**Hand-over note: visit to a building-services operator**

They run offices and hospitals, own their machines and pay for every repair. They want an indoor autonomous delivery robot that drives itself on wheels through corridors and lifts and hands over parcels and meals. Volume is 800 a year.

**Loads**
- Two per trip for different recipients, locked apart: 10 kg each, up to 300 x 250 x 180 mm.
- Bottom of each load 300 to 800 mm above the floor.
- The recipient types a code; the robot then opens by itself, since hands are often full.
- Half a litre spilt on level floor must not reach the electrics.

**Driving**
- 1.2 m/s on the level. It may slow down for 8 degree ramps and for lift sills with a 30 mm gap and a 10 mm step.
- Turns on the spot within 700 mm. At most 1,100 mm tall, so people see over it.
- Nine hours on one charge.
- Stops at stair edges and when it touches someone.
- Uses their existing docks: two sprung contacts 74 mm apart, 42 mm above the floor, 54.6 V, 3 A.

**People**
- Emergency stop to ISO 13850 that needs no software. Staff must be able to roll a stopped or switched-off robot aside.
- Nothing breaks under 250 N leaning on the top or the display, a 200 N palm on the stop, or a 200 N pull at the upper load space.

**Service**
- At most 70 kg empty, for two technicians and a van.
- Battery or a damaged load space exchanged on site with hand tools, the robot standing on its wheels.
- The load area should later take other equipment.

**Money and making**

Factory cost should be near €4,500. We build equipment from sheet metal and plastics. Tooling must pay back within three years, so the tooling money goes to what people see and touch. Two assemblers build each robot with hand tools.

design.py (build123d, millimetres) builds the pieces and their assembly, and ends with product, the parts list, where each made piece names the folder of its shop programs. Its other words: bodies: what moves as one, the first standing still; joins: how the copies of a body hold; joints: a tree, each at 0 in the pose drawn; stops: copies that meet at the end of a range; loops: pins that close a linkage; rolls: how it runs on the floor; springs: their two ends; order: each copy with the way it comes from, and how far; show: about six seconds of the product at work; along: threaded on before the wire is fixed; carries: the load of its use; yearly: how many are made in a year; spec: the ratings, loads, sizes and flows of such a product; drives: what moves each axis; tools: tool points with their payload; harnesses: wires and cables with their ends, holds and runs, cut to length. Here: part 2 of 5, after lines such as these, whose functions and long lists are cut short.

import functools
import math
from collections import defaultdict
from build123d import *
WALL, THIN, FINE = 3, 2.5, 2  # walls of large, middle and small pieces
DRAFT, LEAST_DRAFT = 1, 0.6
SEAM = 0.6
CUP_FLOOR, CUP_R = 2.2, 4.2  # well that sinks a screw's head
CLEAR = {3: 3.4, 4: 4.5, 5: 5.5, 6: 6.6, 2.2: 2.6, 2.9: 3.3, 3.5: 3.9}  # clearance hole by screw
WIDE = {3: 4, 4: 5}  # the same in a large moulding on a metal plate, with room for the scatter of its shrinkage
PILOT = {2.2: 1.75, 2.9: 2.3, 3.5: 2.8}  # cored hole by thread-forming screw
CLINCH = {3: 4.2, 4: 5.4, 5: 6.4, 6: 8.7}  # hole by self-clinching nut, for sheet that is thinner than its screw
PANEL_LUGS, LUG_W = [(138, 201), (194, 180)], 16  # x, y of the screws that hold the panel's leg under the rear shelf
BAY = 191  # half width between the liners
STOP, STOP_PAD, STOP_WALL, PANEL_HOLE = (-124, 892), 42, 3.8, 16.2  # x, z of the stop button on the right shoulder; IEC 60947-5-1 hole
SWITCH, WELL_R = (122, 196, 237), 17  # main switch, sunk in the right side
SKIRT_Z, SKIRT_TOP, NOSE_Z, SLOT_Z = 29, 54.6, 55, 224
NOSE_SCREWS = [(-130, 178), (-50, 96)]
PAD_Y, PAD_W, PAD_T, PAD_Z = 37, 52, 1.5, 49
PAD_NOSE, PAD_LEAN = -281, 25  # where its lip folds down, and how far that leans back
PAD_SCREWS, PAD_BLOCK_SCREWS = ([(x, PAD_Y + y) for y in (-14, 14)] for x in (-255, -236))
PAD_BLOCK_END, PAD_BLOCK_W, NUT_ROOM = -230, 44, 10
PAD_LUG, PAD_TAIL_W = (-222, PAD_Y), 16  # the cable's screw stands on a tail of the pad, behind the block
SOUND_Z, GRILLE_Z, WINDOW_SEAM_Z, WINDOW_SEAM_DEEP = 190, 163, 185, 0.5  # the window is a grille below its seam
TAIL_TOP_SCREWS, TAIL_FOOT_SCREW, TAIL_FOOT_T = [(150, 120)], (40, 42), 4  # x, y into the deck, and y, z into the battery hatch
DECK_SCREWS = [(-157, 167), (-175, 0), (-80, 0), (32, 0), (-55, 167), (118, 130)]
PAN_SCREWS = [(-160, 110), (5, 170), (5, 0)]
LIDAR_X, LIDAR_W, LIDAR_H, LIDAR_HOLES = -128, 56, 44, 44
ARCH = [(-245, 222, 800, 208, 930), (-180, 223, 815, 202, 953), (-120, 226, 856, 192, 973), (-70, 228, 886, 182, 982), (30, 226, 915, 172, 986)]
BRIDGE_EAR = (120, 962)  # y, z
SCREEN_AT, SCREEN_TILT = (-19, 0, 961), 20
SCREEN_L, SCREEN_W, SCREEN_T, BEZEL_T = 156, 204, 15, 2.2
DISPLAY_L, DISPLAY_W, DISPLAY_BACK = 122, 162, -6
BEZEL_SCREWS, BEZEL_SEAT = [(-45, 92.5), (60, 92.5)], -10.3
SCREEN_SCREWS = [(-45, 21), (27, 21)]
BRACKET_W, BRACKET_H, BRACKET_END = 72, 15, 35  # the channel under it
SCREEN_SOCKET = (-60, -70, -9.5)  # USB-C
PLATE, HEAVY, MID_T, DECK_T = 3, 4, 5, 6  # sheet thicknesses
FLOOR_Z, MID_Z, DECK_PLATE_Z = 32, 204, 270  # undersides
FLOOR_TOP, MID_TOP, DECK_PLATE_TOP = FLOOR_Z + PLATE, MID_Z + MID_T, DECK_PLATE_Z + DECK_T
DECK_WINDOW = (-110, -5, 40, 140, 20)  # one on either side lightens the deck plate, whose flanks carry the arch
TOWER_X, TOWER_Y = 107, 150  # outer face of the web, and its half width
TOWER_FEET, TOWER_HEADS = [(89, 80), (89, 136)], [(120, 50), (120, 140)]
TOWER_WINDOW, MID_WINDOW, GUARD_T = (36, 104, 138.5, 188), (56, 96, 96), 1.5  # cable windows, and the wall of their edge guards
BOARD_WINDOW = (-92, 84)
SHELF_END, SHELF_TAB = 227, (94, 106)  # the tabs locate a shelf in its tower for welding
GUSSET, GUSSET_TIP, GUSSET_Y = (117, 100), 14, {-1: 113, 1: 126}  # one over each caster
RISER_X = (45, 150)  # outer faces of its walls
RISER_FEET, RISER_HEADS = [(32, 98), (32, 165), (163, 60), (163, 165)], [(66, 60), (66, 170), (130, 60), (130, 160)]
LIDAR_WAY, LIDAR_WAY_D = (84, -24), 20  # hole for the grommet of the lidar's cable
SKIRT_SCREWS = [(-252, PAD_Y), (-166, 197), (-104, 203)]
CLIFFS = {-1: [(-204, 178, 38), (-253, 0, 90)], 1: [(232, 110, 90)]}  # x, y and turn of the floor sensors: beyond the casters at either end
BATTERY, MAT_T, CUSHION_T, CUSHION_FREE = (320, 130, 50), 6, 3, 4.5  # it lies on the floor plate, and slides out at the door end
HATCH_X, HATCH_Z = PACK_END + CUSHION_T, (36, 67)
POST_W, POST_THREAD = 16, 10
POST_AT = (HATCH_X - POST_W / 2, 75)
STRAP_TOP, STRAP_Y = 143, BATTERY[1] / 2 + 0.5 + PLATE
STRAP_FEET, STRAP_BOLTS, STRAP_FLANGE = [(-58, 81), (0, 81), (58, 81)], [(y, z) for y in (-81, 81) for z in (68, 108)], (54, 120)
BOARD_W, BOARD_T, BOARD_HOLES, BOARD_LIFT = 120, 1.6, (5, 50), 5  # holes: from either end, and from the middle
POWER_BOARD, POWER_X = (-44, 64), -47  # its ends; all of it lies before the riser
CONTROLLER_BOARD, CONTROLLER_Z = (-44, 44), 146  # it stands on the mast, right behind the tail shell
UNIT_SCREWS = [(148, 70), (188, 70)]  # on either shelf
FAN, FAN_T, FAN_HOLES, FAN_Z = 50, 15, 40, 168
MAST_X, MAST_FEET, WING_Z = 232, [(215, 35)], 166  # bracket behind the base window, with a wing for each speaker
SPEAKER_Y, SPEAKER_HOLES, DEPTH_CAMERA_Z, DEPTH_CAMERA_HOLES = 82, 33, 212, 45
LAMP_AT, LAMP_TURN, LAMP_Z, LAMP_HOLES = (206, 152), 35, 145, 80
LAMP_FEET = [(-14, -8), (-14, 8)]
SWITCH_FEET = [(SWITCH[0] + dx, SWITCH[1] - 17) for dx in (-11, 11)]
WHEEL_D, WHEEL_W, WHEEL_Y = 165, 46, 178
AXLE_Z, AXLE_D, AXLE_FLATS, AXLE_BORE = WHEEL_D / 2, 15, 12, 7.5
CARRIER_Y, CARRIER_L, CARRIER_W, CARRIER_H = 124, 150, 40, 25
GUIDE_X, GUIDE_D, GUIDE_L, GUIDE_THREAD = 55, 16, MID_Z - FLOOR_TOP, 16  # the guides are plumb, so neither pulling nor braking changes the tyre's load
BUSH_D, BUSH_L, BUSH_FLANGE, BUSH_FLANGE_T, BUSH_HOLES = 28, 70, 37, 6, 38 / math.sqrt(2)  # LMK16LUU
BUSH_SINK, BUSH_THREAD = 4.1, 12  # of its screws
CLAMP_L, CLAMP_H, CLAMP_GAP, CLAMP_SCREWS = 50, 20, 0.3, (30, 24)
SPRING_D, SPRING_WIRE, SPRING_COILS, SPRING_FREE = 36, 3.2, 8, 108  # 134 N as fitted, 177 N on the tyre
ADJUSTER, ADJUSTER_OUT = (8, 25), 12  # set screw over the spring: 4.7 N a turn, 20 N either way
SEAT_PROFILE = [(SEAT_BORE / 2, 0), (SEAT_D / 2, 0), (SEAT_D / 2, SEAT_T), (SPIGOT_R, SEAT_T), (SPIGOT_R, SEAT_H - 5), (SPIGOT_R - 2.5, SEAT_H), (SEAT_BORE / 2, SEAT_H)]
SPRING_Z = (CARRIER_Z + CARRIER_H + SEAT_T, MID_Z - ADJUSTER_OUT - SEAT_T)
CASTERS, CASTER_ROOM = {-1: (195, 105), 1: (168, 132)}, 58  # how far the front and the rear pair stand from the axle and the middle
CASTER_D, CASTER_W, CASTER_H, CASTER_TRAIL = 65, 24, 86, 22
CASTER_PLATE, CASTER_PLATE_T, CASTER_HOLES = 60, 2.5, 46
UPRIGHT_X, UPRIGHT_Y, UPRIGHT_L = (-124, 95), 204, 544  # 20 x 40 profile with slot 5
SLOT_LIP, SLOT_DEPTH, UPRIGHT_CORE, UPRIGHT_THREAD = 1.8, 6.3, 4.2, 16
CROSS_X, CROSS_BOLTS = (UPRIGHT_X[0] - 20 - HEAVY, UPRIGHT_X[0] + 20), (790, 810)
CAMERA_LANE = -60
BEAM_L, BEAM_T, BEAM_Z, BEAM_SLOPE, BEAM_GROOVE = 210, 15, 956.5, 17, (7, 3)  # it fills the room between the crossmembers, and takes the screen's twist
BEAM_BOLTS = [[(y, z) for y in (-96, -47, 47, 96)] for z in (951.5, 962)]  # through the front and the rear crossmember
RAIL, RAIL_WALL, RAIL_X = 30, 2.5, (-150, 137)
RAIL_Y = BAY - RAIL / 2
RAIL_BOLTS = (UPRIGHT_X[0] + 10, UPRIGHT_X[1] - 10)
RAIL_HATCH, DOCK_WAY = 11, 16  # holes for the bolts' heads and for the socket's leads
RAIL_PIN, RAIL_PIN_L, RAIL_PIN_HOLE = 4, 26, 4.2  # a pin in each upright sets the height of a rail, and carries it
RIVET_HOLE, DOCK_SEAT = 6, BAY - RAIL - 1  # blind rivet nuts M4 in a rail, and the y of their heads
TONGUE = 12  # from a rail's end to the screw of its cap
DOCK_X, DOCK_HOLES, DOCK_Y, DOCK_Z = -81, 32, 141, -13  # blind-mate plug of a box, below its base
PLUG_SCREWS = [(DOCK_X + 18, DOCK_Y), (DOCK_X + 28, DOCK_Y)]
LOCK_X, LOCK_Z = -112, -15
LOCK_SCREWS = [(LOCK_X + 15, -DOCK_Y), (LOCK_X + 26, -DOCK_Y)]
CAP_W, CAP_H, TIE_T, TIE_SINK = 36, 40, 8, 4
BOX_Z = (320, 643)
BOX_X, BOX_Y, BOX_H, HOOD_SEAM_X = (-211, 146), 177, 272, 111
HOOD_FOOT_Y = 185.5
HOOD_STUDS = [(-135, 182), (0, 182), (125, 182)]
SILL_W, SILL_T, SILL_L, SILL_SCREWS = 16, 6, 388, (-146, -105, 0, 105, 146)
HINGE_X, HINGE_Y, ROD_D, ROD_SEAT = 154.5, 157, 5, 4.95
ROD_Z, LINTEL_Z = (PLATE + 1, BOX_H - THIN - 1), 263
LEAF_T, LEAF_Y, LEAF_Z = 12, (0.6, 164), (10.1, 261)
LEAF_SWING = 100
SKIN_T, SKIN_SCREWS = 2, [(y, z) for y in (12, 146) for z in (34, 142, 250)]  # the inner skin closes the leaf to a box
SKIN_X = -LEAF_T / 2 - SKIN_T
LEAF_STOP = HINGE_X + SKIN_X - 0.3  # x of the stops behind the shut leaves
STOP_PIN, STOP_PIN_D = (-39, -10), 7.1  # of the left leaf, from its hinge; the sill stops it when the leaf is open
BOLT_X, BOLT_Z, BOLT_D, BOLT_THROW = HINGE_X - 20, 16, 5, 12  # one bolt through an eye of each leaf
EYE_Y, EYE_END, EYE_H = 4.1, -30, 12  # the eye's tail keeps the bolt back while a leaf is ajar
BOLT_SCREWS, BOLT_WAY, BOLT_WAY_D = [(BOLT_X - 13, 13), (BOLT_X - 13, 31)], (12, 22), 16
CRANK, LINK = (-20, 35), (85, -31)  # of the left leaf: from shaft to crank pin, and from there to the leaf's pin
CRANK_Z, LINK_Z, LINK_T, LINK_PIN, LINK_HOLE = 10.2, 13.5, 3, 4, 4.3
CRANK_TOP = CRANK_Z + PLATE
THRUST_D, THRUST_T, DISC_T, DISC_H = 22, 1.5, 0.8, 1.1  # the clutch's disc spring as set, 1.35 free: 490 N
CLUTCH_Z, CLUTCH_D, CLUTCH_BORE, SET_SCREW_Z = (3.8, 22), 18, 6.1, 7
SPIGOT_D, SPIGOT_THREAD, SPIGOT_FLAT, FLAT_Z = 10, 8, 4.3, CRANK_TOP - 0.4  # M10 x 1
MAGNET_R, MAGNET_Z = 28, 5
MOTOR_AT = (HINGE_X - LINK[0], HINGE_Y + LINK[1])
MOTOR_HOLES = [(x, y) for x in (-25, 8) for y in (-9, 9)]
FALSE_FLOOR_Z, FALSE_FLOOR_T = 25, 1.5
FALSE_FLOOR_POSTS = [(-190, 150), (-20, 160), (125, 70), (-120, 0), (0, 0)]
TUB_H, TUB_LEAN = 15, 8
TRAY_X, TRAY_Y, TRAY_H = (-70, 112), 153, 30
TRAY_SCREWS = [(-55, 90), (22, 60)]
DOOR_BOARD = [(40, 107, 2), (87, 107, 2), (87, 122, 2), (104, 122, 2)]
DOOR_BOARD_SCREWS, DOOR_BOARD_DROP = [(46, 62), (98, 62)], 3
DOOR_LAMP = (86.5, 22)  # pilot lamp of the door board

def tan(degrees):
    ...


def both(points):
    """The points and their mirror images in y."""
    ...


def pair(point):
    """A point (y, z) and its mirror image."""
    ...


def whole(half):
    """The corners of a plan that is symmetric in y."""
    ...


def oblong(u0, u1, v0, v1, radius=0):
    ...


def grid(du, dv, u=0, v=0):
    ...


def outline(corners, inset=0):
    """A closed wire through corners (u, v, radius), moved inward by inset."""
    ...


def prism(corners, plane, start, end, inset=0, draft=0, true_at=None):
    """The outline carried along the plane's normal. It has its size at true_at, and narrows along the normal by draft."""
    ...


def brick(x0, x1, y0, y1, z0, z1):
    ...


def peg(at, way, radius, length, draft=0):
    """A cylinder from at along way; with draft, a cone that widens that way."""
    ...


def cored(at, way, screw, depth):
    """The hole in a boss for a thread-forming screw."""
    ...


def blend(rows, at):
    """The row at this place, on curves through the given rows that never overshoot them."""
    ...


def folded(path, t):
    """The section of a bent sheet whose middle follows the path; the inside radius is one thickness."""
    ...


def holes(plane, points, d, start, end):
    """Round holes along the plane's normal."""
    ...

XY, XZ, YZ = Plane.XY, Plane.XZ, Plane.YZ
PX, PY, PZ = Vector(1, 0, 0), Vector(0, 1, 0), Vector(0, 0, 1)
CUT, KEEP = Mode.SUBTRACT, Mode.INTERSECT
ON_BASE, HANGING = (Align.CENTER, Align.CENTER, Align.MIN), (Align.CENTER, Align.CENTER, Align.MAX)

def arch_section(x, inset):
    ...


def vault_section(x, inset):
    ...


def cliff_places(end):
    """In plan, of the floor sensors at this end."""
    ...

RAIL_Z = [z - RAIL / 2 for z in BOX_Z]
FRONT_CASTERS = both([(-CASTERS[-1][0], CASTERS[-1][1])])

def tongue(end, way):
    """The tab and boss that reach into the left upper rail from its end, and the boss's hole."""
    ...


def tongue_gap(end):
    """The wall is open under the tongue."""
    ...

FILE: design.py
def cap_body(inset=0):
    plan = oblong(RAIL_X[1] + 0.1, HINGE_X + SILL_W / 2, -RAIL_Y - CAP_W / 2, -RAIL_Y + CAP_W / 2, 3)
    return prism(plan, XY, BOX_Z[1] - CAP_H - bool(inset), BOX_Z[1] - 0.5 - inset, inset, LEAST_DRAFT, true_at=BOX_Z[1] - CAP_H)


def make_rail_cap():
    at = (HINGE_X, -RAIL_Y, BOX_Z[1] - CAP_H)
    with BuildPart() as cap:
        add(cap_body())
        chamfer(cap.faces().sort_by(Axis.Z)[-1].edges(), 1)
        add(cap_body(FINE), mode=CUT)
        add(peg(at, PZ, 3.1, CAP_H - 2, LEAST_DRAFT))  # for the tie bar
        add([cored(at, PZ, 3.5, 14), peg(Vector(at) + PZ * 16, PZ, 1.7, CAP_H, LEAST_DRAFT), tongue_gap(RAIL_X[1])], mode=CUT)
        add(tongue(RAIL_X[1], -1))
    return cap.part


SCREEN_PLAN = oblong(-SCREEN_L / 2, SCREEN_L / 2, -SCREEN_W / 2, SCREEN_W / 2, 11)


def screen_body(inset=0):
    body = prism(SCREEN_PLAN, XY, inset - SCREEN_T, -BEZEL_T + bool(inset), inset, -3, true_at=-BEZEL_T)
    return body.fillet(3.5 - inset, body.faces().sort_by(Axis.Z)[0].edges())


def make_screen_housing():
    with BuildPart() as housing:
        add(screen_body())
        wells = [peg((x, y, BEZEL_SEAT), -PZ, 4.8, 5, DRAFT) for x, y in both(BEZEL_SCREWS)]
        bosses = [peg((x, y, DISPLAY_BACK), -PZ, 3, 8, DRAFT) for x, y in both(SCREEN_SCREWS)]
        ribs = [prism(oblong(x - 0.6, x + 0.6, -30, 80), XY, -SCREEN_T, DISPLAY_BACK, draft=DRAFT, true_at=DISPLAY_BACK) for x in (-62, 62)]
        add(screen_body(FINE) - (wells + bosses + ribs), mode=CUT)
        add([peg((x, y, BEZEL_SEAT - CUP_FLOOR), -PZ, 3.1, 4, DRAFT) for x, y in both(BEZEL_SCREWS)], mode=CUT)
        add(holes(XY, both(BEZEL_SCREWS), CLEAR[2.9], -20, 0) + holes(XY, both(SCREEN_SCREWS), PILOT[2.9], -20, 0), mode=CUT)
        add(prism(oblong(SCREEN_SOCKET[0] - 7, SCREEN_SOCKET[0] + 7, -110, -95), XY, -12.8, 0, draft=-3), mode=CUT)  # cable notch
    return housing.part


def make_screen_bezel():
    with BuildPart() as bezel:
        with BuildSketch():
            add(Face(outline(SCREEN_PLAN)))
            RectangleRounded(DISPLAY_L + 0.6, DISPLAY_W + 0.6, 1, mode=CUT)
        extrude(amount=-BEZEL_T)
        chamfer(bezel.faces().sort_by(Axis.Z)[-1].outer_wire().edges(), 1)
        add([peg((x, y, BEZEL_SEAT), PZ, 2.8, -BEZEL_SEAT - 1, DRAFT) for x, y in both(BEZEL_SCREWS)])
        add([cored((x, y, BEZEL_SEAT), PZ, 2.9, 8.4) for x, y in both(BEZEL_SCREWS)], mode=CUT)
    return bezel.part


# ---------------------------------------------------------------- cargo box

def hood_body(inset=0):
    """The three walls with their jambs, and the brow over the leaves."""
    walls = prism(oblong(*BOX_X, -BOX_Y, BOX_Y, 8), XY, PLATE - bool(inset), BOX_H - inset, inset, LEAST_DRAFT, true_at=PLATE)
    walls = walls.fillet(4 - inset, [e for e in walls.faces().sort_by(Axis.Z)[-1].edges()])
    lintel = prism(oblong(120, HINGE_X + LEAF_T / 2, -LEAF_Y[1] - 0.4, LEAF_Y[1] + 0.4, 3), XY, LINTEL_Z - bool(inset), BOX_H - inset, inset, DRAFT)
    return walls + lintel


def doorway(inset=0):
    return prism(oblong(130, 175, -LEAF_Y[1] - 1, LEAF_Y[1] + 1), XY, 0, LINTEL_Z, inset, LEAST_DRAFT, true_at=LEAF_Z[1])


def make_box_hood():
    with BuildPart() as hood:
        add(hood_body())
        add(prism(oblong(HOOD_SEAM_X - 0.6, HOOD_SEAM_X + 0.6, -200, 200), XY, 0, BOX_H + 1) - hood_body(0.5), mode=CUT)
        add(prism(oblong(-145, 135, -HOOD_FOOT_Y, HOOD_FOOT_Y, 4), XY, PLATE, PLATE + WALL, draft=2))
        add(hood_body(THIN) - [peg((x, y, LINTEL_Z), PZ, 5.6, 9, DRAFT) for x, y in both([(HINGE_X, HINGE_Y)])], mode=CUT)
        add(doorway(), mode=CUT)
        stop = whole([(LEAF_STOP, 6), (LEAF_STOP - FINE, 6), (LEAF_STOP - FINE, 0.9), (LEAF_STOP - 30, 0.9)])
        add(prism(stop, XY, LEAF_Z[1] - 5, BOX_H - 1, draft=-DRAFT))
        add(holes(XY, both([(HINGE_X, HINGE_Y)]), ROD_D + 1.95, LEAF_Z[1], BOX_H - THIN), mode=CUT)  # seats of 5 x 7 bushes, which the leaves keep in
        add(holes(XY, both(HOOD_STUDS), WIDE[3], 0, 10), mode=CUT)
    return hood.part


def make_box_base():
    motor_holes = both([(MOTOR_AT[0] + x, MOTOR_AT[1] + y) for x, y in MOTOR_HOLES])
    with BuildPart() as base:
        with BuildSketch():
            add(Face(outline(whole([(HINGE_X + SILL_W / 2, BAY - 1, 2), (-150, BAY - 1, 6), (-165, BOX_Y, 6), (BOX_X[0], BOX_Y, 8)]))))
            for points, d in ((both(HOOD_STUDS), 3), (both(FALSE_FLOOR_POSTS + DOOR_BOARD_SCREWS) + BOLT_SCREWS, CLINCH[3]), (both(TRAY_SCREWS), CLEAR[3.5]), ([BOLT_WAY], BOLT_WAY_D),
                              ([(HINGE_X, y) for y in SILL_SCREWS], CLEAR[4]), (both([MOTOR_AT]), 11), (motor_holes + PLUG_SCREWS + LOCK_SCREWS, CLEAR[3])):
                with Locations(*points):
                    Circle(d / 2, mode=CUT)
        extrude(amount=PLATE)
    return base.part


def make_false_floor():
    with BuildPart() as floor:
        with BuildSketch(XY.offset(FALSE_FLOOR_Z)):
            add(Face(outline(oblong(*BOX_X, -BOX_Y, BOX_Y, 8), THIN + 1)))
            add([Face(outline(oblong(130, LEAF_STOP, y - 45, y + 45, 3))) for y in (-65, 65)])  # the leaves shut against these lips
            with Locations(*both(FALSE_FLOOR_POSTS)):
                Circle(CLEAR[3] / 2, mode=CUT)
        extrude(amount=FALSE_FLOOR_T)
    return floor.part


def make_cargo_tray():
    """Its soft rim lies against the hood's walls, so a spilt drink stays in it; it is lifted out to be washed"""
    low, plan = FALSE_FLOOR_Z + FALSE_FLOOR_T, oblong(*BOX_X, -BOX_Y, BOX_Y, 8)
    top = low + TUB_H
    wall = THIN + (top - PLATE) * tan(LEAST_DRAFT)
    with BuildPart() as tray:
        add(prism(plan, XY, low, top, wall, -TUB_LEAN, true_at=top))
        room = prism(plan, XY, low + FINE, top + 1, wall + FINE, -TUB_LEAN, true_at=top)
        add(room.fillet(1.5, room.faces().sort_by(Axis.Z)[0].edges()), mode=CUT)
        add([peg((x, y, low + 2 * FINE), -PZ, 4.5, FINE, 45) for x, y in both(FALSE_FLOOR_POSTS)])  # blisters over the screws' heads
        add([peg((x, y, low + FINE), -PZ, 3.5, FINE, 45) for x, y in both(FALSE_FLOOR_POSTS)], mode=CUT)
    return tray.part


OPEN_PIN = Vector(STOP_PIN).rotate(Axis.Z, -LEAF_SWING)
SILL_NOTCH = (round(HINGE_Y - OPEN_PIN.Y), round(-OPEN_PIN.X - STOP_PIN_D / 2, 1), 10)  # place, end and width


def make_sill():
    """The box lies on its +y side."""
    at, end, width = SILL_NOTCH
    with BuildPart() as sill:
        Box(SILL_L, SILL_W, SILL_T, align=ON_BASE)
        add([brick(x - width / 2, x + width / 2, end, SILL_W, 0, SILL_T) for x in (-at, at)], mode=CUT)  # stops of the open leaves
        with GridLocations(2 * HINGE_Y, 0, 2, 1):
            Hole(ROD_D / 2 + 1)  # 7 H7, for the bushes
        with Locations(*[(y, 0) for y in SILL_SCREWS]):
            Hole(2)
    return sill.part


def make_tie_bar():
    with BuildPart() as bar:
        Box(SILL_L, SILL_W, TIE_T, align=ON_BASE)
        with Locations((-RAIL_Y, 0, TIE_T), (RAIL_Y, 0, TIE_T)):
            CounterBoreHole(CLEAR[3.5] / 2, 4, TIE_SINK)
    return bar.part


def tray_body(inset=0):
    body = prism(oblong(*TRAY_X, -TRAY_Y, TRAY_Y, 5), XY, inset - TRAY_H, bool(inset), inset, -DRAFT, true_at=0)
    return body.fillet(3 - inset, body.faces().sort_by(Axis.Z)[0].edges())


def make_drive_tray():
    with BuildPart() as tray:
        add(tray_body())
        add(tray_body(FINE), mode=CUT)
        for x, y in both(TRAY_SCREWS):
            add(peg((x, y, 0), -PZ, 3.2, TRAY_H - 1, 2))
            add([cored((x, y, 0), -PZ, 3.5, 11.5), peg((x, y, -13), -PZ, 2, TRAY_H, 2)], mode=CUT)
        add(prism(oblong(TRAY_X[0] - 5, TRAY_X[0] + 7, DOCK_Y - 9, TRAY_Y + 5), XY, -23, 1, draft=-2), mode=CUT)  # for the plug
        add(peg((*DOOR_LAMP, -TRAY_H - 1), PZ, 3, FINE + 2, DRAFT), mode=CUT)  # sight hole
    return tray.part


def leaf_body(inset=0):
    """Of the left leaf, about its hinge."""
    plan = oblong(HINGE_Y - LEAF_Y[1], HINGE_Y - LEAF_Y[0], *LEAF_Z)
    return prism(plan, YZ, -LEAF_T / 2 - bool(inset), LEAF_T / 2 - inset, inset, LEAST_DRAFT, true_at=-LEAF_T / 2)


def make_left_leaf(drilled=True):
    back = -LEAF_T / 2
    with BuildPart() as leaf:
        add(leaf_body())
        fillet(leaf.faces().sort_by(Axis.X)[-1].edges().filter_by(Axis.Z), 1.5)
        ribs = [prism(oblong(-10, 170, z - 0.7, z + 0.7), YZ, back + 3, -back, draft=-DRAFT) for z in (73, 136, 199)]
        seat = prism(oblong(-10, 20, LEAF_Z[0] + 5, LEAF_Z[0] + 6.5), YZ, back + 0.5, -back, draft=-DRAFT)  # second seat of the rod
        bosses = [peg((back, y, z), PX, 2.9, LEAF_T, LEAST_DRAFT) for y, z in SKIN_SCREWS]
        add(leaf_body(THIN) - [*ribs, seat, *bosses], mode=CUT)
        add([cored((back, y, z), PX, 2.9, LEAF_T - THIN) for y, z in SKIN_SCREWS], mode=CUT)
        add(prism(oblong(-4, 4, 40, 230), YZ, back - 1, 3.2, draft=DRAFT), mode=CUT)  # the rod passes the ribs
        if drilled:
            add(holes(XY, [(0, 0)], ROD_SEAT, 0, BOX_H), mode=CUT)
    return leaf.part


def make_right_leaf():
    return mirror(make_left_leaf(), XZ)


def make_left_leaf_skin():
    """Its foot carries the link and the stop pin, and its eye takes the bolt."""
    middle, heel, edge, foot_end = SKIN_X + SKIN_T / 2, HINGE_Y - LEAF_Y[1], HINGE_Y - LEAF_Y[0], 100
    low, high, root = BOLT_Z - EYE_H / 2, BOLT_Z + EYE_H / 2, HINGE_Y - EYE_Y - 3 * SKIN_T
    with BuildPart() as skin:
        with BuildSketch(XZ):
            add(folded([(middle, high), (middle, CRANK_TOP - SKIN_T / 2), (-50, CRANK_TOP - SKIN_T / 2)], SKIN_T))
        extrude(amount=foot_end, both=True)
        add(prism([(0, heel), (-14, heel, 4), (-30, STOP_PIN[1] - 6.5, 6), (STOP_PIN[0] - 8, STOP_PIN[1] - 6.5, 6), (STOP_PIN[0] - 8, 0, 10), (CRANK[0] - 5, CRANK[1] + 8, 6),
                   (-18, 60, 20), (-18, foot_end, 2), (0, foot_end)], XY, 0, high), mode=KEEP)
        with BuildSketch(XY.offset(low)):
            add(folded([(middle, root - 20), (middle, HINGE_Y - EYE_Y), (EYE_END, HINGE_Y - EYE_Y)], SKIN_T))
        extrude(amount=EYE_H, dir=PZ)
        add(prism([(heel, high - 4), (root, high - 4), (root, high + 3), (edge, high + 3), (edge, LEAF_Z[1]), (heel, LEAF_Z[1])], YZ, SKIN_X, SKIN_X + SKIN_T))
        add(pierce(XY, 0, CRANK_TOP, ([CRANK], CLINCH[3]), ([STOP_PIN], STOP_PIN_D)) + holes(YZ, SKIN_SCREWS, CLEAR[2.9], SKIN_X, 0), mode=CUT)
        add(peg((BOLT_X - HINGE_X, HINGE_Y, BOLT_Z), -PY, BOLT_D / 2 + 1, 2 * EYE_Y), mode=CUT)
    return skin.part


def make_right_leaf_skin():
    return mirror(make_left_leaf_skin(), XZ)


def make_crank():
    """Along x from the motor's shaft."""
    throw = math.hypot(*CRANK)
    with BuildPart() as crank:
        with BuildSketch():
            add(Face(outline(whole([(throw + 6, 5.5, 5), (-11.5, 13.5, 11)]))))
            for x, d in ((0, SPIGOT_D + 0.2), (MAGNET_R, 6.2), (throw, 3)):
                with Locations((x, 0)):
                    Circle(d / 2, mode=CUT)
        extrude(amount=PLATE, dir=PZ)
    return crank.part


def make_clutch_hub():
    """A nut and a disc spring press the crank on its collar. They are set so that it slips at 1.3 N m, which spares the worm."""
    with BuildPart() as hub:
        with Locations((0, 0, CLUTCH_Z[0])):
            Cylinder(CLUTCH_D / 2, CRANK_Z - CLUTCH_Z[0], align=ON_BASE)
            Cylinder(SPIGOT_D / 2, CLUTCH_Z[1] - CLUTCH_Z[0], align=ON_BASE)
        chamfer(hub.edges().sort_by(Axis.Z)[-1], 0.5)
        add(brick(-SPIGOT_D, -SPIGOT_FLAT, -SPIGOT_D, SPIGOT_D, FLAT_Z, CLUTCH_Z[1]), mode=CUT)  # keys the thrust washer
        Hole(CLUTCH_BORE / 2)
        add(peg((0, 0, SET_SCREW_Z), PX, 1.5, CLUTCH_D), mode=CUT)  # its set screw bears on the shaft's flat
    return hub.part


def make_thrust_washer():
    with BuildPart() as washer:
        with BuildSketch():
            Circle(THRUST_D / 2)
            Circle(SPIGOT_D / 2 + 0.15, mode=CUT)
            with Locations((-SPIGOT_FLAT - 1.15, 0)):
                Rectangle(2, SPIGOT_D)
            Rectangle(THRUST_D - 1, THRUST_D + 1, mode=KEEP)  # flats to clock it by
        extrude(amount=THRUST_T)
    return washer.part


def make_link():
    length = math.hypot(*LINK)
    with BuildPart() as link:
        with BuildSketch():
            SlotCenterPoint((length / 2, 0), (0, 0), 12)
            with Locations((0, 0), (length, 0)):
                Circle(LINK_HOLE / 2, mode=CUT)
        extrude(amount=LINK_T)
    return link.part


# ---------------------------------------------------------------- chassis and arch frame

def pierce(plane, start, end, *patterns):
    """Cutters for hole patterns, each given as (points, diameter)."""
    return [hole for points, d in patterns for hole in holes(plane, points, d, start, end)]


def fore_and_aft(points):
    return both(points) + both([(-x, y) for x, y in points])


def lamp_place(side):
    return Pos(LAMP_AT[0], side * LAMP_AT[1]) * Rot(0, 0, side * LAMP_TURN)


def board_holes(ends):
    return both([(ends[0] + BOARD_HOLES[0], BOARD_HOLES[1]), (ends[1] - BOARD_HOLES[0], BOARD_HOLES[1])])


GUIDES = fore_and_aft([(GUIDE_X, CARRIER_Y)])
BUSH_SCREWS = [p for x in (-GUIDE_X, GUIDE_X) for p in grid(BUSH_HOLES, BUSH_HOLES, x)]
CASTER_SCREWS = {end: both(grid(CASTER_HOLES, CASTER_HOLES, *at)) for end, at in CASTERS.items()}
POWER_POSTS = [(POWER_X + x, y) for x, y in board_holes(POWER_BOARD)]
CONTROLLER_POSTS = [(y, CONTROLLER_Z + x) for x, y in board_holes(CONTROLLER_BOARD)]
LAMP_SCREWS = [tuple((lamp_place(side) * Pos(*p)).position)[:2] for side in (-1, 1) for p in LAMP_FEET]
UPRIGHT_FEET = both([(x + dx, UPRIGHT_Y) for x in UPRIGHT_X for dx in (-10, 10)])
SPEAKER_SCREWS = [p for y in (-SPEAKER_Y, SPEAKER_Y) for p in grid(SPEAKER_HOLES, SPEAKER_HOLES, y, SOUND_Z)]
SHELF_TOP, POST_H = CASTER_H + HEAVY, CASTER_H - FLOOR_TOP
HATCH_SCREWS = pair((POST_AT[1], FLOOR_TOP + POST_H / 2))
SENSOR_WINDOW = (26.6, 11.6, 1)


def make_floor_plate():
    notch, clamp, end = WHEEL_Y - WHEEL_W / 2 - 3, CLAMP_L / 2 + 3, HATCH_X + HEAVY
    rear, tongue = (v - CASTER_ROOM for v in CASTERS[1])
    recess = [(62, notch, 4), (50, notch - 11, 4), (clamp, notch - 11, 4), (clamp, CARRIER_Y - 26, 5)]  # for the brake drum and the axle clamp at full droop
    with BuildPart() as plate:
        with BuildSketch(XY.offset(FLOOR_Z)):
            add(Face(outline(whole([(end, 86, 5), (206, 86, 5), (190, tongue, 20), (rear, tongue, CASTER_ROOM - 2), (rear, 195, 5), (88, 195, 5), (88, notch, 4),
                                    *recess, *((-x, y, r) for x, y, r in recess[::-1]),
                                    (-80, notch, 4), (-80, 213, 5), (-150, 215, 60), (-209, 195, 60), (-238, 151, 3), (-225, 140), (-240, 88), (-258, 88, 3),
                                    (-262, 60, 100), (-264, 0, 300)]))))
            with Locations(*FRONT_CASTERS):
                Circle(CASTER_ROOM, mode=CUT)
            with Locations(*cliff_places(-1)):
                RectangleRounded(*SENSOR_WINDOW, mode=CUT)
        extrude(amount=PLATE)
        add(pierce(XY, FLOOR_Z, FLOOR_TOP, (fore_and_aft(TOWER_FEET) + both([*STRAP_FEET, POST_AT]), CLEAR[5]), (both(PAD_BLOCK_SCREWS), CLEAR[4]),
                   (both(SKIRT_SCREWS), CLINCH[4]), (GUIDES, CLEAR[6]), (both(NOSE_SCREWS), 12)), mode=CUT)
    return plate.part


def make_battery_hatch():
    half = POST_AT[1] + POST_W / 2
    with BuildPart() as hatch:
        with BuildSketch(YZ.offset(HATCH_X)):
            add(Face(outline(oblong(-half, half, *HATCH_Z, 4))))
        extrude(amount=HEAVY)
        add(pierce(YZ, HATCH_X, HATCH_X + HEAVY, (HATCH_SCREWS, CLEAR[4]), (pair(TAIL_FOOT_SCREW), 4)), mode=CUT)
    return hatch.part


def make_hatch_post():
    with BuildPart() as post:
        Box(POST_W, POST_W, POST_H)
        for way in (PZ, -PZ):
            add([peg(way * POST_H / 2, -way, 2.5, POST_THREAD), peg(way * POST_H / 2, -way, 2.1, POST_THREAD + 3)], mode=CUT)
        add(holes(YZ, [(0, 0)], 4, -POST_W, POST_W), mode=CUT)
    return post.part


def make_tower(arch_z=FLOOR_TOP + 11, fan_screws=grid(FAN_HOLES, FAN_HOLES, 0, FAN_Z)):
    web, half = TOWER_X - PLATE / 2, BATTERY[1] / 2 + 2
    with BuildPart() as tower:
        with BuildSketch(XZ):
            add(folded([(80, FLOOR_TOP + PLATE / 2), (web, FLOOR_TOP + PLATE / 2), (web, MID_Z - PLATE / 2), (131, MID_Z - PLATE / 2)], PLATE))
        extrude(amount=TOWER_Y, both=True)
        for side in (-1, 1):
            add(prism(oblong(side * TOWER_WINDOW[0], side * TOWER_WINDOW[1], *TOWER_WINDOW[2:], 10), YZ, 70, 140), mode=CUT)
            add(prism(oblong(side * SHELF_TAB[0], side * SHELF_TAB[1], CASTER_H, SHELF_TOP), YZ, 70, 140, -0.15), mode=CUT)
        add(prism(oblong(-half, half, 0, arch_z, 4), YZ, 70, 140), mode=CUT)  # the battery lies between its feet
        add(pierce(YZ, TOWER_X - PLATE, TOWER_X, (STRAP_BOLTS, CLEAR[5]), ([(0, FAN_Z)], 46), (fan_screws, 3)), mode=CUT)
        add(holes(XY, both(TOWER_FEET + TOWER_HEADS), CLINCH[5], 0, MID_Z), mode=CUT)
    return tower.part


def make_rear_tower():
    """The battery passes through it."""
    return make_tower(CASTER_H, [])


def make_shelf(end, plan, tapped=(), clear=(), sensors=()):
    tab = [(TOWER_X, SHELF_TAB[0]), (TOWER_X - PLATE, SHELF_TAB[0]), (TOWER_X - PLATE, SHELF_TAB[1]), (TOWER_X, SHELF_TAB[1])]
    with BuildPart() as shelf:
        with BuildSketch(XY.offset(CASTER_H)):
            add(Face(outline(whole([*tab, *plan][::-1]))))
            for place in sensors:
                with Locations(place):
                    RectangleRounded(*SENSOR_WINDOW, mode=CUT)
        extrude(amount=HEAVY, dir=PZ)
        add(pierce(XY, CASTER_H, SHELF_TOP, (CASTER_SCREWS[end], CLINCH[6]), (both([*UNIT_SCREWS, *tapped]), 4), (both(clear), CLEAR[5])), mode=CUT)
    return shelf.part


def make_caster_shelf():
    (x0, y0), (x1, y1), (x, y, _) = *PANEL_LUGS, *CLIFFS[1]
    lugs = [(x0 - 10, TOWER_Y, 10), (x0 - 10, y0 + 7, 6), (x0 + 8, y0 + 7, 6), (x1 - 12, y1 + 7, 6), (x1 + 8, y1 + 7, 6), (x1 + 14, y + 24, 5)]
    ear = [(x + 11, y + 20, 8), (x + 11, y - 20, 6), (SHELF_END, y - 24, 4)]
    return make_shelf(1, [(TOWER_X, TOWER_Y), *lugs, *ear], MAST_FEET + PANEL_LUGS, [POST_AT], cliff_places(1))


def make_front_caster_shelf():
    return make_shelf(-1, [(TOWER_X, 138), (SHELF_END, 138, 6)])


def make_gusset():
    length, height = GUSSET
    with BuildPart() as gusset:
        with BuildSketch(XZ):
            Polygon((6, 0), (length, 0), (length, GUSSET_TIP), (GUSSET_TIP, height), (0, height), (0, 6), align=None)  # its corner clears the shelf's weld
        extrude(amount=PLATE / 2, both=True)
    return gusset.part

def make_battery_strap():
    """Its legs guide the battery, and brace the towers against the floor plate."""
    y, foot, top, end = STRAP_Y - PLATE / 2, FLOOR_TOP + PLATE / 2, STRAP_TOP - PLATE / 2, TOWER_X - 1.5 * PLATE
    with BuildPart() as strap:
        with BuildSketch(YZ):
            add(folded([(-y - 23, foot), (-y, foot), (-y, top), (y, top), (y, foot), (y + 23, foot)], PLATE))
        extrude(amount=94, both=True)
        for i, j in grid(2, 2):
            add(prism(oblong(i * 70, i * 110, 0, FLOOR_TOP + 11, 3), XZ, 0, j * 100), mode=CUT)  # for the tower's foot
            with BuildSketch(XY.offset(STRAP_FLANGE[0])):
                add(folded([(i * 80, j * y), (i * end, j * y), (i * end, j * (y + 24))], PLATE))
            extrude(amount=STRAP_FLANGE[1] - STRAP_FLANGE[0], dir=PZ)
        add([prism(oblong(x0, x1, -42, 42, 10), XY, 130, STRAP_TOP) for x0, x1 in ((-76, 2), (22, 78))], mode=CUT)
        add(pierce(XY, 0, STRAP_TOP, (both(STRAP_FEET), CLINCH[5]), (POWER_POSTS, CLINCH[3])) + holes(YZ, STRAP_BOLTS, CLINCH[5], -TOWER_X, TOWER_X), mode=CUT)
    return strap.part


def make_battery_pad(t=MAT_T, height=36):
    with BuildPart() as pad:
        with BuildSketch():
            RectangleRounded(height, BATTERY[1] - 12, 5)
        extrude(amount=t)
    return pad.part


def make_battery_cushion():
    return make_battery_pad(CUSHION_FREE, 16)  # squeezed by a third


def make_mid_plate():
    with BuildPart() as plate:
        with BuildSketch(XY.offset(MID_Z)):
            add(Face(outline(oblong(-142, 176, -188, 188, 10))))
            for side in (-1, 1):
                add(lamp_place(side) * Face(outline(oblong(-60, -3, -16, 16, 3))))
            window = [(*MID_WINDOW[1:], 10), (MID_WINDOW[0], MID_WINDOW[2], 6), (MID_WINDOW[0], BOARD_WINDOW[1], 4), (*BOARD_WINDOW, 12)]
            add(Face(outline(whole(window))), mode=CUT)  # over the power board's screws, plugs and fuses
        extrude(amount=MID_T)
        add(pierce(XY, MID_Z, MID_TOP, (fore_and_aft(TOWER_HEADS), CLEAR[5]), (both(RISER_FEET), 5), (both([(0, CARRIER_Y)]), ADJUSTER[0]), (GUIDES, CLEAR[6]),
                   (both(NOSE_SCREWS), CLEAR[3.5]), (SWITCH_FEET + LAMP_SCREWS, 4)), mode=CUT)
    return plate.part


def make_riser():
    front, rear, foot, top = RISER_X[0] + PLATE / 2, RISER_X[1] - PLATE / 2, MID_TOP + PLATE / 2, DECK_PLATE_Z - PLATE / 2
    with BuildPart() as riser:
        with BuildSketch(XZ):
            add(folded([(front - 26, foot), (front, foot), (front, top), (rear, top), (rear, foot), (rear + 26, foot)], PLATE))
        extrude(amount=184, both=True)
        add(prism(oblong(-223, 223, MID_TOP + 9, DECK_PLATE_Z - 8, 3), YZ, RISER_X[0], RISER_X[0] + PLATE))  # closes the back of the slot
        add(pierce(XY, MID_TOP, DECK_PLATE_Z, (both(RISER_FEET), CLEAR[5]), (both(RISER_HEADS), CLINCH[5]), ([LIDAR_WAY], LIDAR_WAY_D), (both(DECK_SCREWS[-1:]), 9)), mode=CUT)
    return riser.part


def make_deck_plate():
    edge = UPRIGHT_Y + 9
    with BuildPart() as plate:
        with BuildSketch(XY.offset(DECK_PLATE_Z)):
            add(Face(outline(whole([(161, 140, 10), (148, edge, 10), (74, edge, 2), (74, 186, 12), (42, 186, 12), (42, edge, 3),
                                    (-147, edge, 5), (-172, 170, 30), (-189, 50, 100)]))))
            window = Face(outline(oblong(*DECK_WINDOW)))
            add([window, window.mirror(XZ)], mode=CUT)
        extrude(amount=DECK_T)
        add(pierce(XY, DECK_PLATE_Z, DECK_PLATE_TOP, (both(RISER_HEADS) + UPRIGHT_FEET, CLEAR[5]), (both(DECK_SCREWS + PAN_SCREWS), 4), (both(TAIL_TOP_SCREWS), 7.1),
                   (grid(LIDAR_HOLES, LIDAR_HOLES, LIDAR_X), CLEAR[3]), ([(LIDAR_X, 0)], 26), ([LIDAR_WAY], LIDAR_WAY_D + 8)), mode=CUT)
    return plate.part


def make_mast():
    with BuildPart() as mast:
        with BuildSketch(XZ):
            add(folded([(MAST_X - 26, SHELF_TOP + PLATE / 2), (MAST_X - PLATE / 2, SHELF_TOP + PLATE / 2), (MAST_X - PLATE / 2, 230)], PLATE))
        extrude(amount=110, both=True)
        half = [(57, 0), (57, WING_Z, 6), (105, WING_Z, 6), (105, 226, 8)]
        add(prism([*half, *((-p[0], *p[1:]) for p in half[::-1])], YZ, 200, 240), mode=KEEP)
        add(pierce(YZ, MAST_X - PLATE, MAST_X, ([(y, SOUND_Z) for y in (-SPEAKER_Y, SPEAKER_Y)], 37), (SPEAKER_SCREWS, 3), ([(0, DEPTH_CAMERA_Z)], 18),
                   ([(side * DEPTH_CAMERA_HOLES / 2, DEPTH_CAMERA_Z) for side in (-1, 1)], CLEAR[3]), (CONTROLLER_POSTS, CLINCH[3])), mode=CUT)
        add(holes(XY, both(MAST_FEET), CLEAR[4], 0, 100), mode=CUT)
    return mast.part


def make_lamp_bracket():
    with BuildPart() as bracket:
        with BuildSketch(XZ):
            add(folded([(-22, MID_TOP + PLATE / 2), (PLATE / 2, MID_TOP + PLATE / 2), (PLATE / 2, LAMP_Z - 48)], PLATE))
        extrude(amount=15, both=True)
        add(holes(XY, LAMP_FEET, CLEAR[4], MID_Z, SLOT_Z) + holes(YZ, [(0, LAMP_Z + k * LAMP_HOLES / 2) for k in (-1, 1)], 3, 0, PLATE), mode=CUT)
    return bracket.part


def make_switch_bracket():
    """It is the floor of the corner cover's well."""
    x, y, z = SWITCH
    with BuildPart() as bracket:
        with BuildSketch(YZ.offset(x)):
            add(folded([(y - 26, MID_TOP + PLATE / 2), (y - PLATE / 2, MID_TOP + PLATE / 2), (y - PLATE / 2, z + WELL_R + 2)], PLATE))
        extrude(amount=WELL_R + 2, both=True)
        add([*holes(XY, SWITCH_FEET, CLEAR[4], MID_Z, SLOT_Z), peg(SWITCH, -PY, PANEL_HOLE / 2, PLATE)], mode=CUT)
    return bracket.part


def on_lip(z, behind=0):
    """The point (x, z) in the middle of a charging pad's lip."""
    return PAD_NOSE + (PAD_Z + PAD_T / 2 - z) * tan(PAD_LEAN) + behind / math.cos(math.radians(PAD_LEAN)), z


PAD_BLOCK = [on_lip(FLOOR_TOP, PAD_T / 2), (PAD_BLOCK_END, FLOOR_TOP), (PAD_BLOCK_END, PAD_Z), (PAD_NOSE + 4, PAD_Z), on_lip(PAD_Z - 3, PAD_T / 2)]


def make_pad_block():
    """Its bevel backs the pad's lip against the dock's push."""
    with BuildPart() as block:
        with BuildSketch(XZ):
            add(Face(outline(PAD_BLOCK)))
        extrude(amount=PAD_BLOCK_W / 2, both=True)
        with Locations((0, -PAD_Y)):
            add(pierce(XY, FLOOR_TOP, PAD_Z, (PAD_SCREWS + PAD_BLOCK_SCREWS, 4), (SKIRT_SCREWS[:1], NUT_ROOM)), mode=CUT)
    return block.part


def make_charging_pad():
    end = PAD_LUG[0] + PAD_TAIL_W / 2
    with BuildPart() as pad:
        with BuildSketch(XZ):
            add(folded([(end, PAD_Z + PAD_T / 2), on_lip(PAD_Z + PAD_T / 2), on_lip(FLOOR_Z + 2.5)], PAD_T))
        extrude(amount=PAD_W, both=True)
        add(prism(whole([(end, PAD_TAIL_W / 2, 5), (-247, PAD_TAIL_W / 2, 4), (-247, PAD_W / 2, 3), (-300, PAD_W / 2)]), XY, 0, NOSE_Z), mode=KEEP)
        with Locations((0, -PAD_Y)):
            add(pierce(XY, PAD_Z, NOSE_Z, (PAD_SCREWS, CLEAR[4]), ([PAD_LUG], CLINCH[4])), mode=CUT)
    return pad.part


def make_wheel_carrier():
    with BuildPart() as carrier:
        Box(CARRIER_L, CARRIER_W, CARRIER_H, align=ON_BASE)
        with GridLocations(2 * GUIDE_X, 0, 2, 1):
            Hole(BUSH_D / 2)  # 28 H7, for the bushes
        chamfer(carrier.edges().filter_by(GeomType.CIRCLE).group_by(Axis.Z)[0], 0.5)
        add(pierce(XY, 0, CARRIER_H, (grid(*CLAMP_SCREWS), 6), ([(0, 0)], 5), (BUSH_SCREWS, 3.3)) + holes(XY, BUSH_SCREWS, 4, 0, BUSH_THREAD), mode=CUT)
    return carrier.part


def make_axle_clamp():
    with BuildPart() as clamp:
        Box(CLAMP_L, CARRIER_W, CLAMP_H, align=HANGING)
        Box(AXLE_D + 0.1, CARRIER_W, AXLE_FLATS - CLAMP_GAP, align=HANGING, mode=CUT)  # for an axle of 12 across flats
        with GridLocations(*CLAMP_SCREWS, 2, 2):
            Hole(CLEAR[6] / 2)
    return clamp.part


def make_turned(profile):
    with BuildPart() as piece:
        with BuildSketch(XZ):
            add(Face(outline(profile)))
        revolve()
    return piece.part


def make_spring_seat():
    return make_turned(SEAT_PROFILE)


def make_hinge_rod():
    with BuildPart() as rod:
        Cylinder(ROD_D / 2, ROD_Z[1] - ROD_Z[0], align=ON_BASE)
        chamfer(rod.edges().filter_by(GeomType.CIRCLE), 0.5)
    return rod.part


def make_spring():
    with BuildPart() as spring:
        Cylinder(SPRING_D / 2, SPRING_Z[1] - SPRING_Z[0], align=ON_BASE)
        Hole(SPRING_D / 2 - SPRING_WIRE)
    return spring.part


def upright_section():
    """Outline and void of a 20 x 40 profile with six slots of 5."""
    half = [(2.5, 0), (2.5, SLOT_LIP), (5.5, SLOT_LIP), (5.5, 3.2), (2.4, SLOT_DEPTH)]
    slot = [(-u, depth) for u, depth in half] + half[::-1]
    side = [(-19, -10), *((x + u, depth - 10) for x in (-10, 10) for u, depth in slot), (19, -10), (20, -9), *((20 - depth, u) for u, depth in slot), (20, 9)]
    void = [(3, -8.2), (3, -5.8), (6.3, -2.5), (6.3, 2.5), (3, 5.8), (3, 8.2)]
    return [[*points, *((-x, -y) for x, y in points)] for points in (side, void)]


def make_upright():
    skin, void = upright_section()
    with BuildPart() as upright:
        with BuildSketch():
            add(Face(outline(skin)))
            add(Face(outline(void)), mode=CUT)
            with GridLocations(20, 0, 2, 1):
                Circle(UPRIGHT_CORE / 2, mode=CUT)
        extrude(amount=UPRIGHT_L)
        add(holes(XY, [(-10, 0), (10, 0)], 5, 0, UPRIGHT_THREAD), mode=CUT)
        add(holes(XZ, [(0, z - DECK_PLATE_TOP) for z in RAIL_Z], RAIL_PIN, -10, 10), mode=CUT)
    return upright.part


def make_crossmember(x, notch, *patterns):
    with BuildPart() as rib:
        with BuildSketch(YZ.offset(x)):
            add(Face(arch_section(x, THIN + 1)))
            add(Face(vault_section(x + HEAVY, THIN + 1.1)), mode=CUT)
            add(Face(outline(oblong(-UPRIGHT_Y - 10, UPRIGHT_Y + 10, CROSS_BOLTS[0] - 10, 1000))), mode=KEEP)
            add(Face(outline(oblong(-BAY - WALL - SEAM, BAY + WALL + SEAM, 700, 875, 2))), mode=CUT)
            with Locations((CAMERA_LANE, blend(ARCH, x)[-1])):
                SlotOverall(2 * notch, BEAM_GROOVE[0], rotation=90, mode=CUT)  # for the camera's cable
        extrude(amount=HEAVY, dir=PX)
        add(pierce(YZ, x, x + HEAVY, ([(side * UPRIGHT_Y, z) for side in (-1, 1) for z in CROSS_BOLTS], CLEAR[5]), *patterns), mode=CUT)
    return rib.part


def make_front_crossmember():
    return make_crossmember(CROSS_X[0], 12.5, (BEAM_BOLTS[0], CLEAR[5]), (pair(BRIDGE_EAR), 12))  # the large holes let the driver reach the bridge liner's ears


def make_rear_crossmember():
    return make_crossmember(CROSS_X[1], 11, (BEAM_BOLTS[1], CLEAR[5]), (pair(BRIDGE_EAR), 4))


SCREEN_PLACE = Pos(*SCREEN_AT) * Rot(0, SCREEN_TILT, 0)
BEAM_PLACE = Pos(UPRIGHT_X[0], 0, BEAM_Z) * Rot(0, -BEAM_SLOPE, 0) * Rot(0, 0, 90)
BEAM_SECTION = [(i * 20 / math.cos(math.radians(BEAM_SLOPE)) - j * BEAM_T / 2 * tan(BEAM_SLOPE), j * BEAM_T / 2) for i, j, _ in oblong(-1, 1, -1, 1)]
BEAM_THREAD = 13.5


def beam_holes():
    """The axes of the beam's tapped holes, square to its bevelled edges."""
    edges = zip((CROSS_X[0] + HEAVY, CROSS_X[1]), (PX, -PX), BEAM_BOLTS)
    return [Axis((x, y, z), way).located(BEAM_PLACE.inverse()) for x, way, bolts in edges for y, z in bolts]


def make_screen_beam():
    with BuildPart() as beam:
        with BuildSketch(YZ):
            add(Face(outline(BEAM_SECTION)))
        extrude(amount=BEAM_L / 2, both=True)
        with Locations((CAMERA_LANE, 0, BEAM_T / 2)):
            Box(BEAM_GROOVE[0], 60, BEAM_GROOVE[1], align=HANGING, mode=CUT)  # for the camera's cable
        add([peg(hole.position, hole.direction, r, deep) for hole in beam_holes() for r, deep in ((2.5, BEAM_THREAD), (2.1, BEAM_THREAD + 3))], mode=CUT)
    return beam.part


def make_screen_bracket():
    """A channel under the screen; its web and both flanges are welded to the rear crossmember."""
    y, web, bend, low = (BRACKET_W - PLATE) / 2, -SCREEN_T - PLATE / 2, -SCREEN_T - 2 * PLATE - 0.5, -SCREEN_T - BRACKET_H

    def root(z):
        return (CROSS_X[1] + HEAVY - SCREEN_AT[0]) / math.cos(math.radians(SCREEN_TILT)) - z * tan(SCREEN_TILT)

    with BuildPart() as bracket:
        with BuildSketch(YZ):
            add(folded([(-y, low), (-y, web), (y, web), (y, low)], PLATE))
        extrude(amount=SCREEN_L, both=True)
        add(prism([(root(low), low), (BRACKET_END, low, 3), (BRACKET_END, 0), (root(bend), 0), (root(bend), bend)], XZ, -BRACKET_W, BRACKET_W), mode=KEEP)
        add(brick(root(-SCREEN_T - PLATE), 0, -26, 26, -SCREEN_T - PLATE, -SCREEN_T))
        add(holes(XY, both(SCREEN_SCREWS), CLEAR[3], -20, 0), mode=CUT)
    return bracket.part


DOCK_SCREWS = (DOCK_X - DOCK_HOLES / 2, DOCK_X + DOCK_HOLES / 2)


def make_rail():
    """The liner lies on its -y side."""
    with BuildPart() as rail:
        with BuildSketch(YZ.offset(RAIL_X[0])):
            Rectangle(RAIL, RAIL)
            Rectangle(RAIL - 2 * RAIL_WALL, RAIL - 2 * RAIL_WALL, mode=CUT)
        extrude(amount=RAIL_X[1] - RAIL_X[0])
        bolts = [(x, 0) for x in RAIL_BOLTS]
        add(pierce(XZ, 0, RAIL, (bolts, CLEAR[5]), ([(x, 0) for x in UPRIGHT_X], RAIL_PIN_HOLE), ([(DOCK_X, 0)], DOCK_WAY)), mode=CUT)
        add(pierce(XZ, -RAIL, 0, (bolts, RAIL_HATCH), ([(DOCK_X, 0)], DOCK_WAY), ([(x, 0) for x in DOCK_SCREWS], RIVET_HOLE)), mode=CUT)
        add(holes(XY, [(RAIL_X[0] + TONGUE, 0), (RAIL_X[1] - TONGUE, 0)], CLEAR[3.5], -RAIL, RAIL), mode=CUT)
    return rail.part


def make_rail_angle():
    y = PLATE / 2 - DOCK_SEAT
    with BuildPart() as angle:
        with BuildSketch(XY.offset(LOCK_Z)):
            add(folded([(DOCK_SCREWS[1] + 8, y), (LOCK_X + PLATE / 2, y), (LOCK_X + PLATE / 2, 10 - DOCK_Y)], PLATE))
        extrude(amount=10, both=True)
        add(holes(XZ, [(x, LOCK_Z) for x in DOCK_SCREWS], CLEAR[4], 150, 170) + holes(YZ, [(-DOCK_Y, LOCK_Z)], CLEAR[4], LOCK_X, 0), mode=CUT)
    return angle.part


def make_lock_angle():
    x = LOCK_X + 1.5 * PLATE
    with BuildPart() as angle:
        with BuildSketch(XZ.offset(DOCK_Y)):
            add(folded([(x, LOCK_Z - 9), (x, -PLATE / 2), (LOCK_SCREWS[1][0] + 7, -PLATE / 2)], PLATE))
        extrude(amount=10, both=True)
        add(holes(XY, LOCK_SCREWS, 3, -PLATE, 0) + holes(YZ, [(-DOCK_Y, LOCK_Z)], CLINCH[4], LOCK_X, 0), mode=CUT)
    return angle.part


def make_board(ends):
    """The bare power board and controller board."""
    with BuildPart() as board:
        with BuildSketch():
            add(Face(outline(oblong(*ends, -BOARD_W / 2, BOARD_W / 2, 3))))
            with Locations(*board_holes(ends)):
                Circle(1.6, mode=CUT)
        extrude(amount=BOARD_T)
    return board.part


def make_power_board():
    return make_board(POWER_BOARD)


def make_controller_board():
    return make_board(CONTROLLER_BOARD)


def make_door_board():
    with BuildPart() as board:
        with BuildSketch():
            add(Face(outline(whole(DOOR_BOARD))))
            with Locations(*both(DOOR_BOARD_SCREWS)):
                Circle(1.6, mode=CUT)
        extrude(amount=BOARD_T, dir=PZ)
    return board.part


# ---------------------------------------------------------------- bought parts

# Screws by piece name: standard, thread, length.
SCREWS = {f"Screw M{d}x{length}": ("ISO7380", d, length) for d, lengths in ((3, (6, 8, 12, 20)), (4, (6, 8, 10, 12, 16)), (5, (8, 10, 12, 16, 20)), (6, (12, 16))) for length in lengths}
SCREWS |= {"Cap screw M4x12": ("ISO4762", 4, 12), "Cap screw M6x35": ("ISO4762", 6, 35), "Tapping screw 2.9x9.5": ("TAPPING", 2.9, 9.5), "Tapping screw 2.2x6.5": ("TAPPING", 2.2, 6.5),
           "Cap screw M5x8": ("ISO4762", 5, 8), "Tapping screw 3.5x9.5": ("TAPPING", 3.5, 9.5), "Tapping screw 3.5x13": ("TAPPING", 3.5, 13)}
HEADS = {"ISO7380": {3: (5.7, 1.65), 4: (7.6, 2.2), 5: (9.5, 2.75), 6: (10.5, 3.3)}, "ISO4762": {4: (7, 4), 5: (8.5, 5), 6: (10, 6)}, "TAPPING": {2.2: (4.2, 1.8), 2.9: (5.5, 2.4), 3.5: (6.6, 2.9)}}


def make_screw(name):
    standard, d, length = SCREWS[name]
    across, high = HEADS[standard][d]
    with BuildPart() as screw:
        Cylinder(across / 2, high, align=ON_BASE)
        fillet(screw.edges().sort_by(Axis.Z)[-1], {"ISO7380": 0.8, "ISO4762": 0.1, "TAPPING": 0.45}[standard] * high)
        Cylinder(d / 2, length, align=HANGING)
        chamfer(screw.edges().sort_by(Axis.Z)[0], (0.3 if standard == "TAPPING" else 0.1) * d)
        with BuildSketch(XY.offset(high)):
            RegularPolygon(0.32 * d, 6, major_radius=False)
        extrude(amount=-0.55 * high, mode=CUT)
    return screw.part


def make_sleeve(outer, bore, length):
    """A standoff, washer, ring, stud, pin or magnet."""
    with BuildPart() as sleeve:
        Cylinder(outer / 2, length, align=ON_BASE)
        if bore:
            Hole(bore / 2)
        else:
            chamfer(sleeve.edges().filter_by(GeomType.CIRCLE), 0.2)
    return sleeve.part


def make_bush(bore, length, flange):
    return make_turned([(bore / 2 + 0.02, 1), (flange / 2, 1), (flange / 2, 0), (bore / 2 + 1, 0), (bore / 2 + 1, 1.5 - length), (bore / 2 + 0.7, 1 - length), (bore / 2 + 0.02, 1 - length)])


def make_clinch_nut(d, across, high):
    return make_turned([(d / 2, -0.9), (CLINCH[d] / 2, -0.9), (CLINCH[d] / 2, 0), (across / 2, 0), (across / 2, high), (d / 2, high)])


def make_rivet_nut():
    """As set: its shank is folded to a collar behind the rail's wall."""
    shank, fold = RIVET_HOLE / 2, -RAIL_WALL - 1.3
    return make_turned([(2.35, 1), (4.5, 1), (4.5, 0), (shank, 0), (shank, -RAIL_WALL), (4, -RAIL_WALL), (4, fold), (shank, fold), (shank, -10), (2, -10), (2, -5.5), (2.35, -5.5)])


def make_lock_nut():
    with BuildPart() as nut:
        with BuildSketch():
            RegularPolygon(2.75, 6, major_radius=False)
        extrude(amount=2.4)
        with Locations((0, 0, 2.4)):
            Cone(2.6, 2.2, 1.6, align=ON_BASE)
        Hole(1.5)
    return nut.part


def make_crank_pin():
    """A shoulder screw; its shoulder stands on z = 0."""
    with BuildPart() as screw:
        add(make_turned([(0, 7), (3.5, 7, 0.6), (3.5, 4), (LINK_PIN / 2, 4), (LINK_PIN / 2, 0), (1.5, 0), (1.5, -5), (0, -5)]))
        with BuildSketch(XY.offset(7)):
            RegularPolygon(1, 6, major_radius=False)
        extrude(amount=-2, mode=CUT)
    return screw.part


def make_set_screw():
    with BuildPart() as screw:
        Cylinder(1.5, 6, align=HANGING)
        chamfer(screw.edges().sort_by(Axis.Z)[0], 0.35)
        with BuildSketch():
            RegularPolygon(0.75, 6, major_radius=False)
        extrude(amount=-2.3, mode=CUT)
    return screw.part


def make_disc_spring():
    return make_turned([(10, 0), (10, DISC_T), (5.1, DISC_H), (5.1, DISC_H - DISC_T)])


def make_thin_nut(d, across):
    with BuildPart() as nut:
        with BuildSketch():
            RegularPolygon(across / 2, 6, major_radius=False)
        extrude(amount=d / 2)
        Hole(d / 2)
    return nut.part


def make_grommet(hole, bore, across):
    lip, panel = across / 2, PLATE
    return make_turned([(bore / 2, 2, 1), (lip, 2, 1), (lip, 0), (hole / 2, 0), (hole / 2, -panel), (lip, -panel), (lip, -panel - 2, 1), (bore / 2, -panel - 2, 1)])


def make_edge_guard(sheet, length, grip=7):
    """It lies along x on a sheet's edge at z = 0."""
    with BuildPart() as guard:
        add(prism(oblong(-sheet / 2 - GUARD_T, sheet / 2 + GUARD_T, -grip, GUARD_T, 1.2), YZ, -length / 2, length / 2))
        Box(length, sheet, 8, align=HANGING, mode=CUT)
    return guard.part


def make_guide_rod():
    with BuildPart() as rod:
        Cylinder(GUIDE_D / 2, GUIDE_L, align=ON_BASE)
        chamfer(rod.edges().filter_by(GeomType.CIRCLE), 1)
        add([peg((0, 0, 0), PZ, 3, GUIDE_THREAD), peg((0, 0, GUIDE_L), -PZ, 3, GUIDE_THREAD)], mode=CUT)
    return rod.part


def make_guide_bush():
    """Its flange hangs from z = 0."""
    with BuildPart() as bush:
        with BuildSketch():
            Rectangle(BUSH_FLANGE, BUSH_FLANGE)
            Circle(24, mode=KEEP)
        extrude(amount=-BUSH_FLANGE_T)
        Cylinder(BUSH_D / 2 - 0.01, BUSH_L - BUSH_FLANGE_T, align=ON_BASE)
        Hole(GUIDE_D / 2 + 0.02)
        with Locations(Plane((0, 0, -BUSH_FLANGE_T), z_dir=-PZ)):
            with GridLocations(BUSH_HOLES, BUSH_HOLES, 2, 2):
                CounterBoreHole(CLEAR[4] / 2, 3.75, BUSH_SINK, BUSH_FLANGE_T)
    return bush.part


DOG = (5.5, 4)


def make_adjuster():
    """Its shoulder lies on z = 0, and its dog point centres the spring seat."""
    top = ADJUSTER[1] - DOG[1]
    with BuildPart() as screw:
        Cylinder(ADJUSTER[0] / 2, top, align=ON_BASE)
        Cylinder(DOG[0] / 2, DOG[1], align=HANGING)
        with BuildSketch(XY.offset(top)):
            RegularPolygon(2, 6, major_radius=False)
        extrude(amount=-5, mode=CUT)
    return screw.part


def make_slot_nut():
    with BuildPart() as nut:
        add(prism([(-4, 0), (-4, -2.4), (-2.7, -3.7), (2.7, -3.7), (4, -2.4), (4, 0), (2.4, 0), (2.4, 0.8), (-2.4, 0.8), (-2.4, 0)], YZ, -4, 7.5))
        with Locations((5.9, 0, -3.5)):
            Sphere(1)  # sprung ball
        Cylinder(2.5, 12, mode=CUT)
    return nut.part


def make_rail_plug():
    with BuildPart() as plug:
        Box(RAIL, RAIL, 3, align=ON_BASE)
        chamfer(plug.faces().sort_by(Axis.Z)[-1].edges(), 1.5)
        Box(RAIL - 2 * RAIL_WALL, RAIL - 2 * RAIL_WALL, 14, align=HANGING)
        Box(RAIL - 2 * RAIL_WALL - 4, RAIL - 2 * RAIL_WALL - 4, 14, align=HANGING, mode=CUT)
    return plug.part


# The hub motor's pieces lie about z, which points outboard.
HUB_R, GAP_R, AXLE_END, BEARING_Z = 64, 55, CARRIER_Y - CARRIER_W / 2 - 2 - WHEEL_Y, (-30, 11)
BRAKE_R, BRAKE_Z = 45, (-29.5, -15)


def make_hub_stator():
    with BuildPart() as stator:
        with BuildSketch():
            Circle(38)
            with PolarLocations(45.5, 27):
                Rectangle(17, 7)  # wound teeth
            Circle(31, mode=CUT)
        extrude(amount=14, both=True)
        Cylinder(32, 4)
        Cylinder(10, 2 * BEARING_Z[1])
        with Locations((20, 0, 4)):
            Box(16, 22, 6)  # Hall and encoder board
        add(peg((0, 0, AXLE_END), PZ, AXLE_D / 2, BEARING_Z[1] + 8.5 - AXLE_END))
        add([brick(-10, 10, side * AXLE_FLATS / 2, side * 10, AXLE_END, AXLE_END + CARRIER_W + 2.2) for side in (-1, 1)], mode=CUT)
        add(peg((0, 0, AXLE_END), PZ, AXLE_BORE / 2, -AXLE_END), mode=CUT)
    return stator.part


def make_hub_rotor():
    end, low, drum = WHEEL_W / 2, BEARING_Z[0], BRAKE_R + 2
    with BuildPart() as rotor:
        add(make_turned([(AXLE_D / 2 + 0.2, low - 2.5), (drum + 3, low - 2.5, 2), (drum + 3, -end), (HUB_R, -end), (HUB_R, end), (0, end), (0, 20), (16, 20), (16, 11), (20, 11), (22, 19),
                         (GAP_R + 3, 19), (GAP_R + 3, -19), (drum, -19), (drum, low), (20, low), (20, low + 9), (16, low + 9), (16, low), (AXLE_D / 2 + 0.2, low)]))
        add(make_turned(oblong(19, BRAKE_R - 5, BRAKE_Z[0] + 1.7, BRAKE_Z[0] + 3.7)))  # the brake's friction disc
        with PolarLocations(GAP_R + 2, 30):
            Box(4, 10, 28)  # magnets
    return rotor.part


def make_hub_brake():
    """Keyed on the axle. Its springs clamp the rotor's disc unless its coil has current."""
    low, top = BRAKE_Z
    return make_turned([(AXLE_D / 2, top), (BRAKE_R, top), (BRAKE_R, low), (24, low), (24, low + 1.5), (BRAKE_R - 4, low + 1.5), (BRAKE_R - 4, low + 3.9), (22, low + 3.9),
                        (22, top - 4), (AXLE_D / 2, top - 4)])
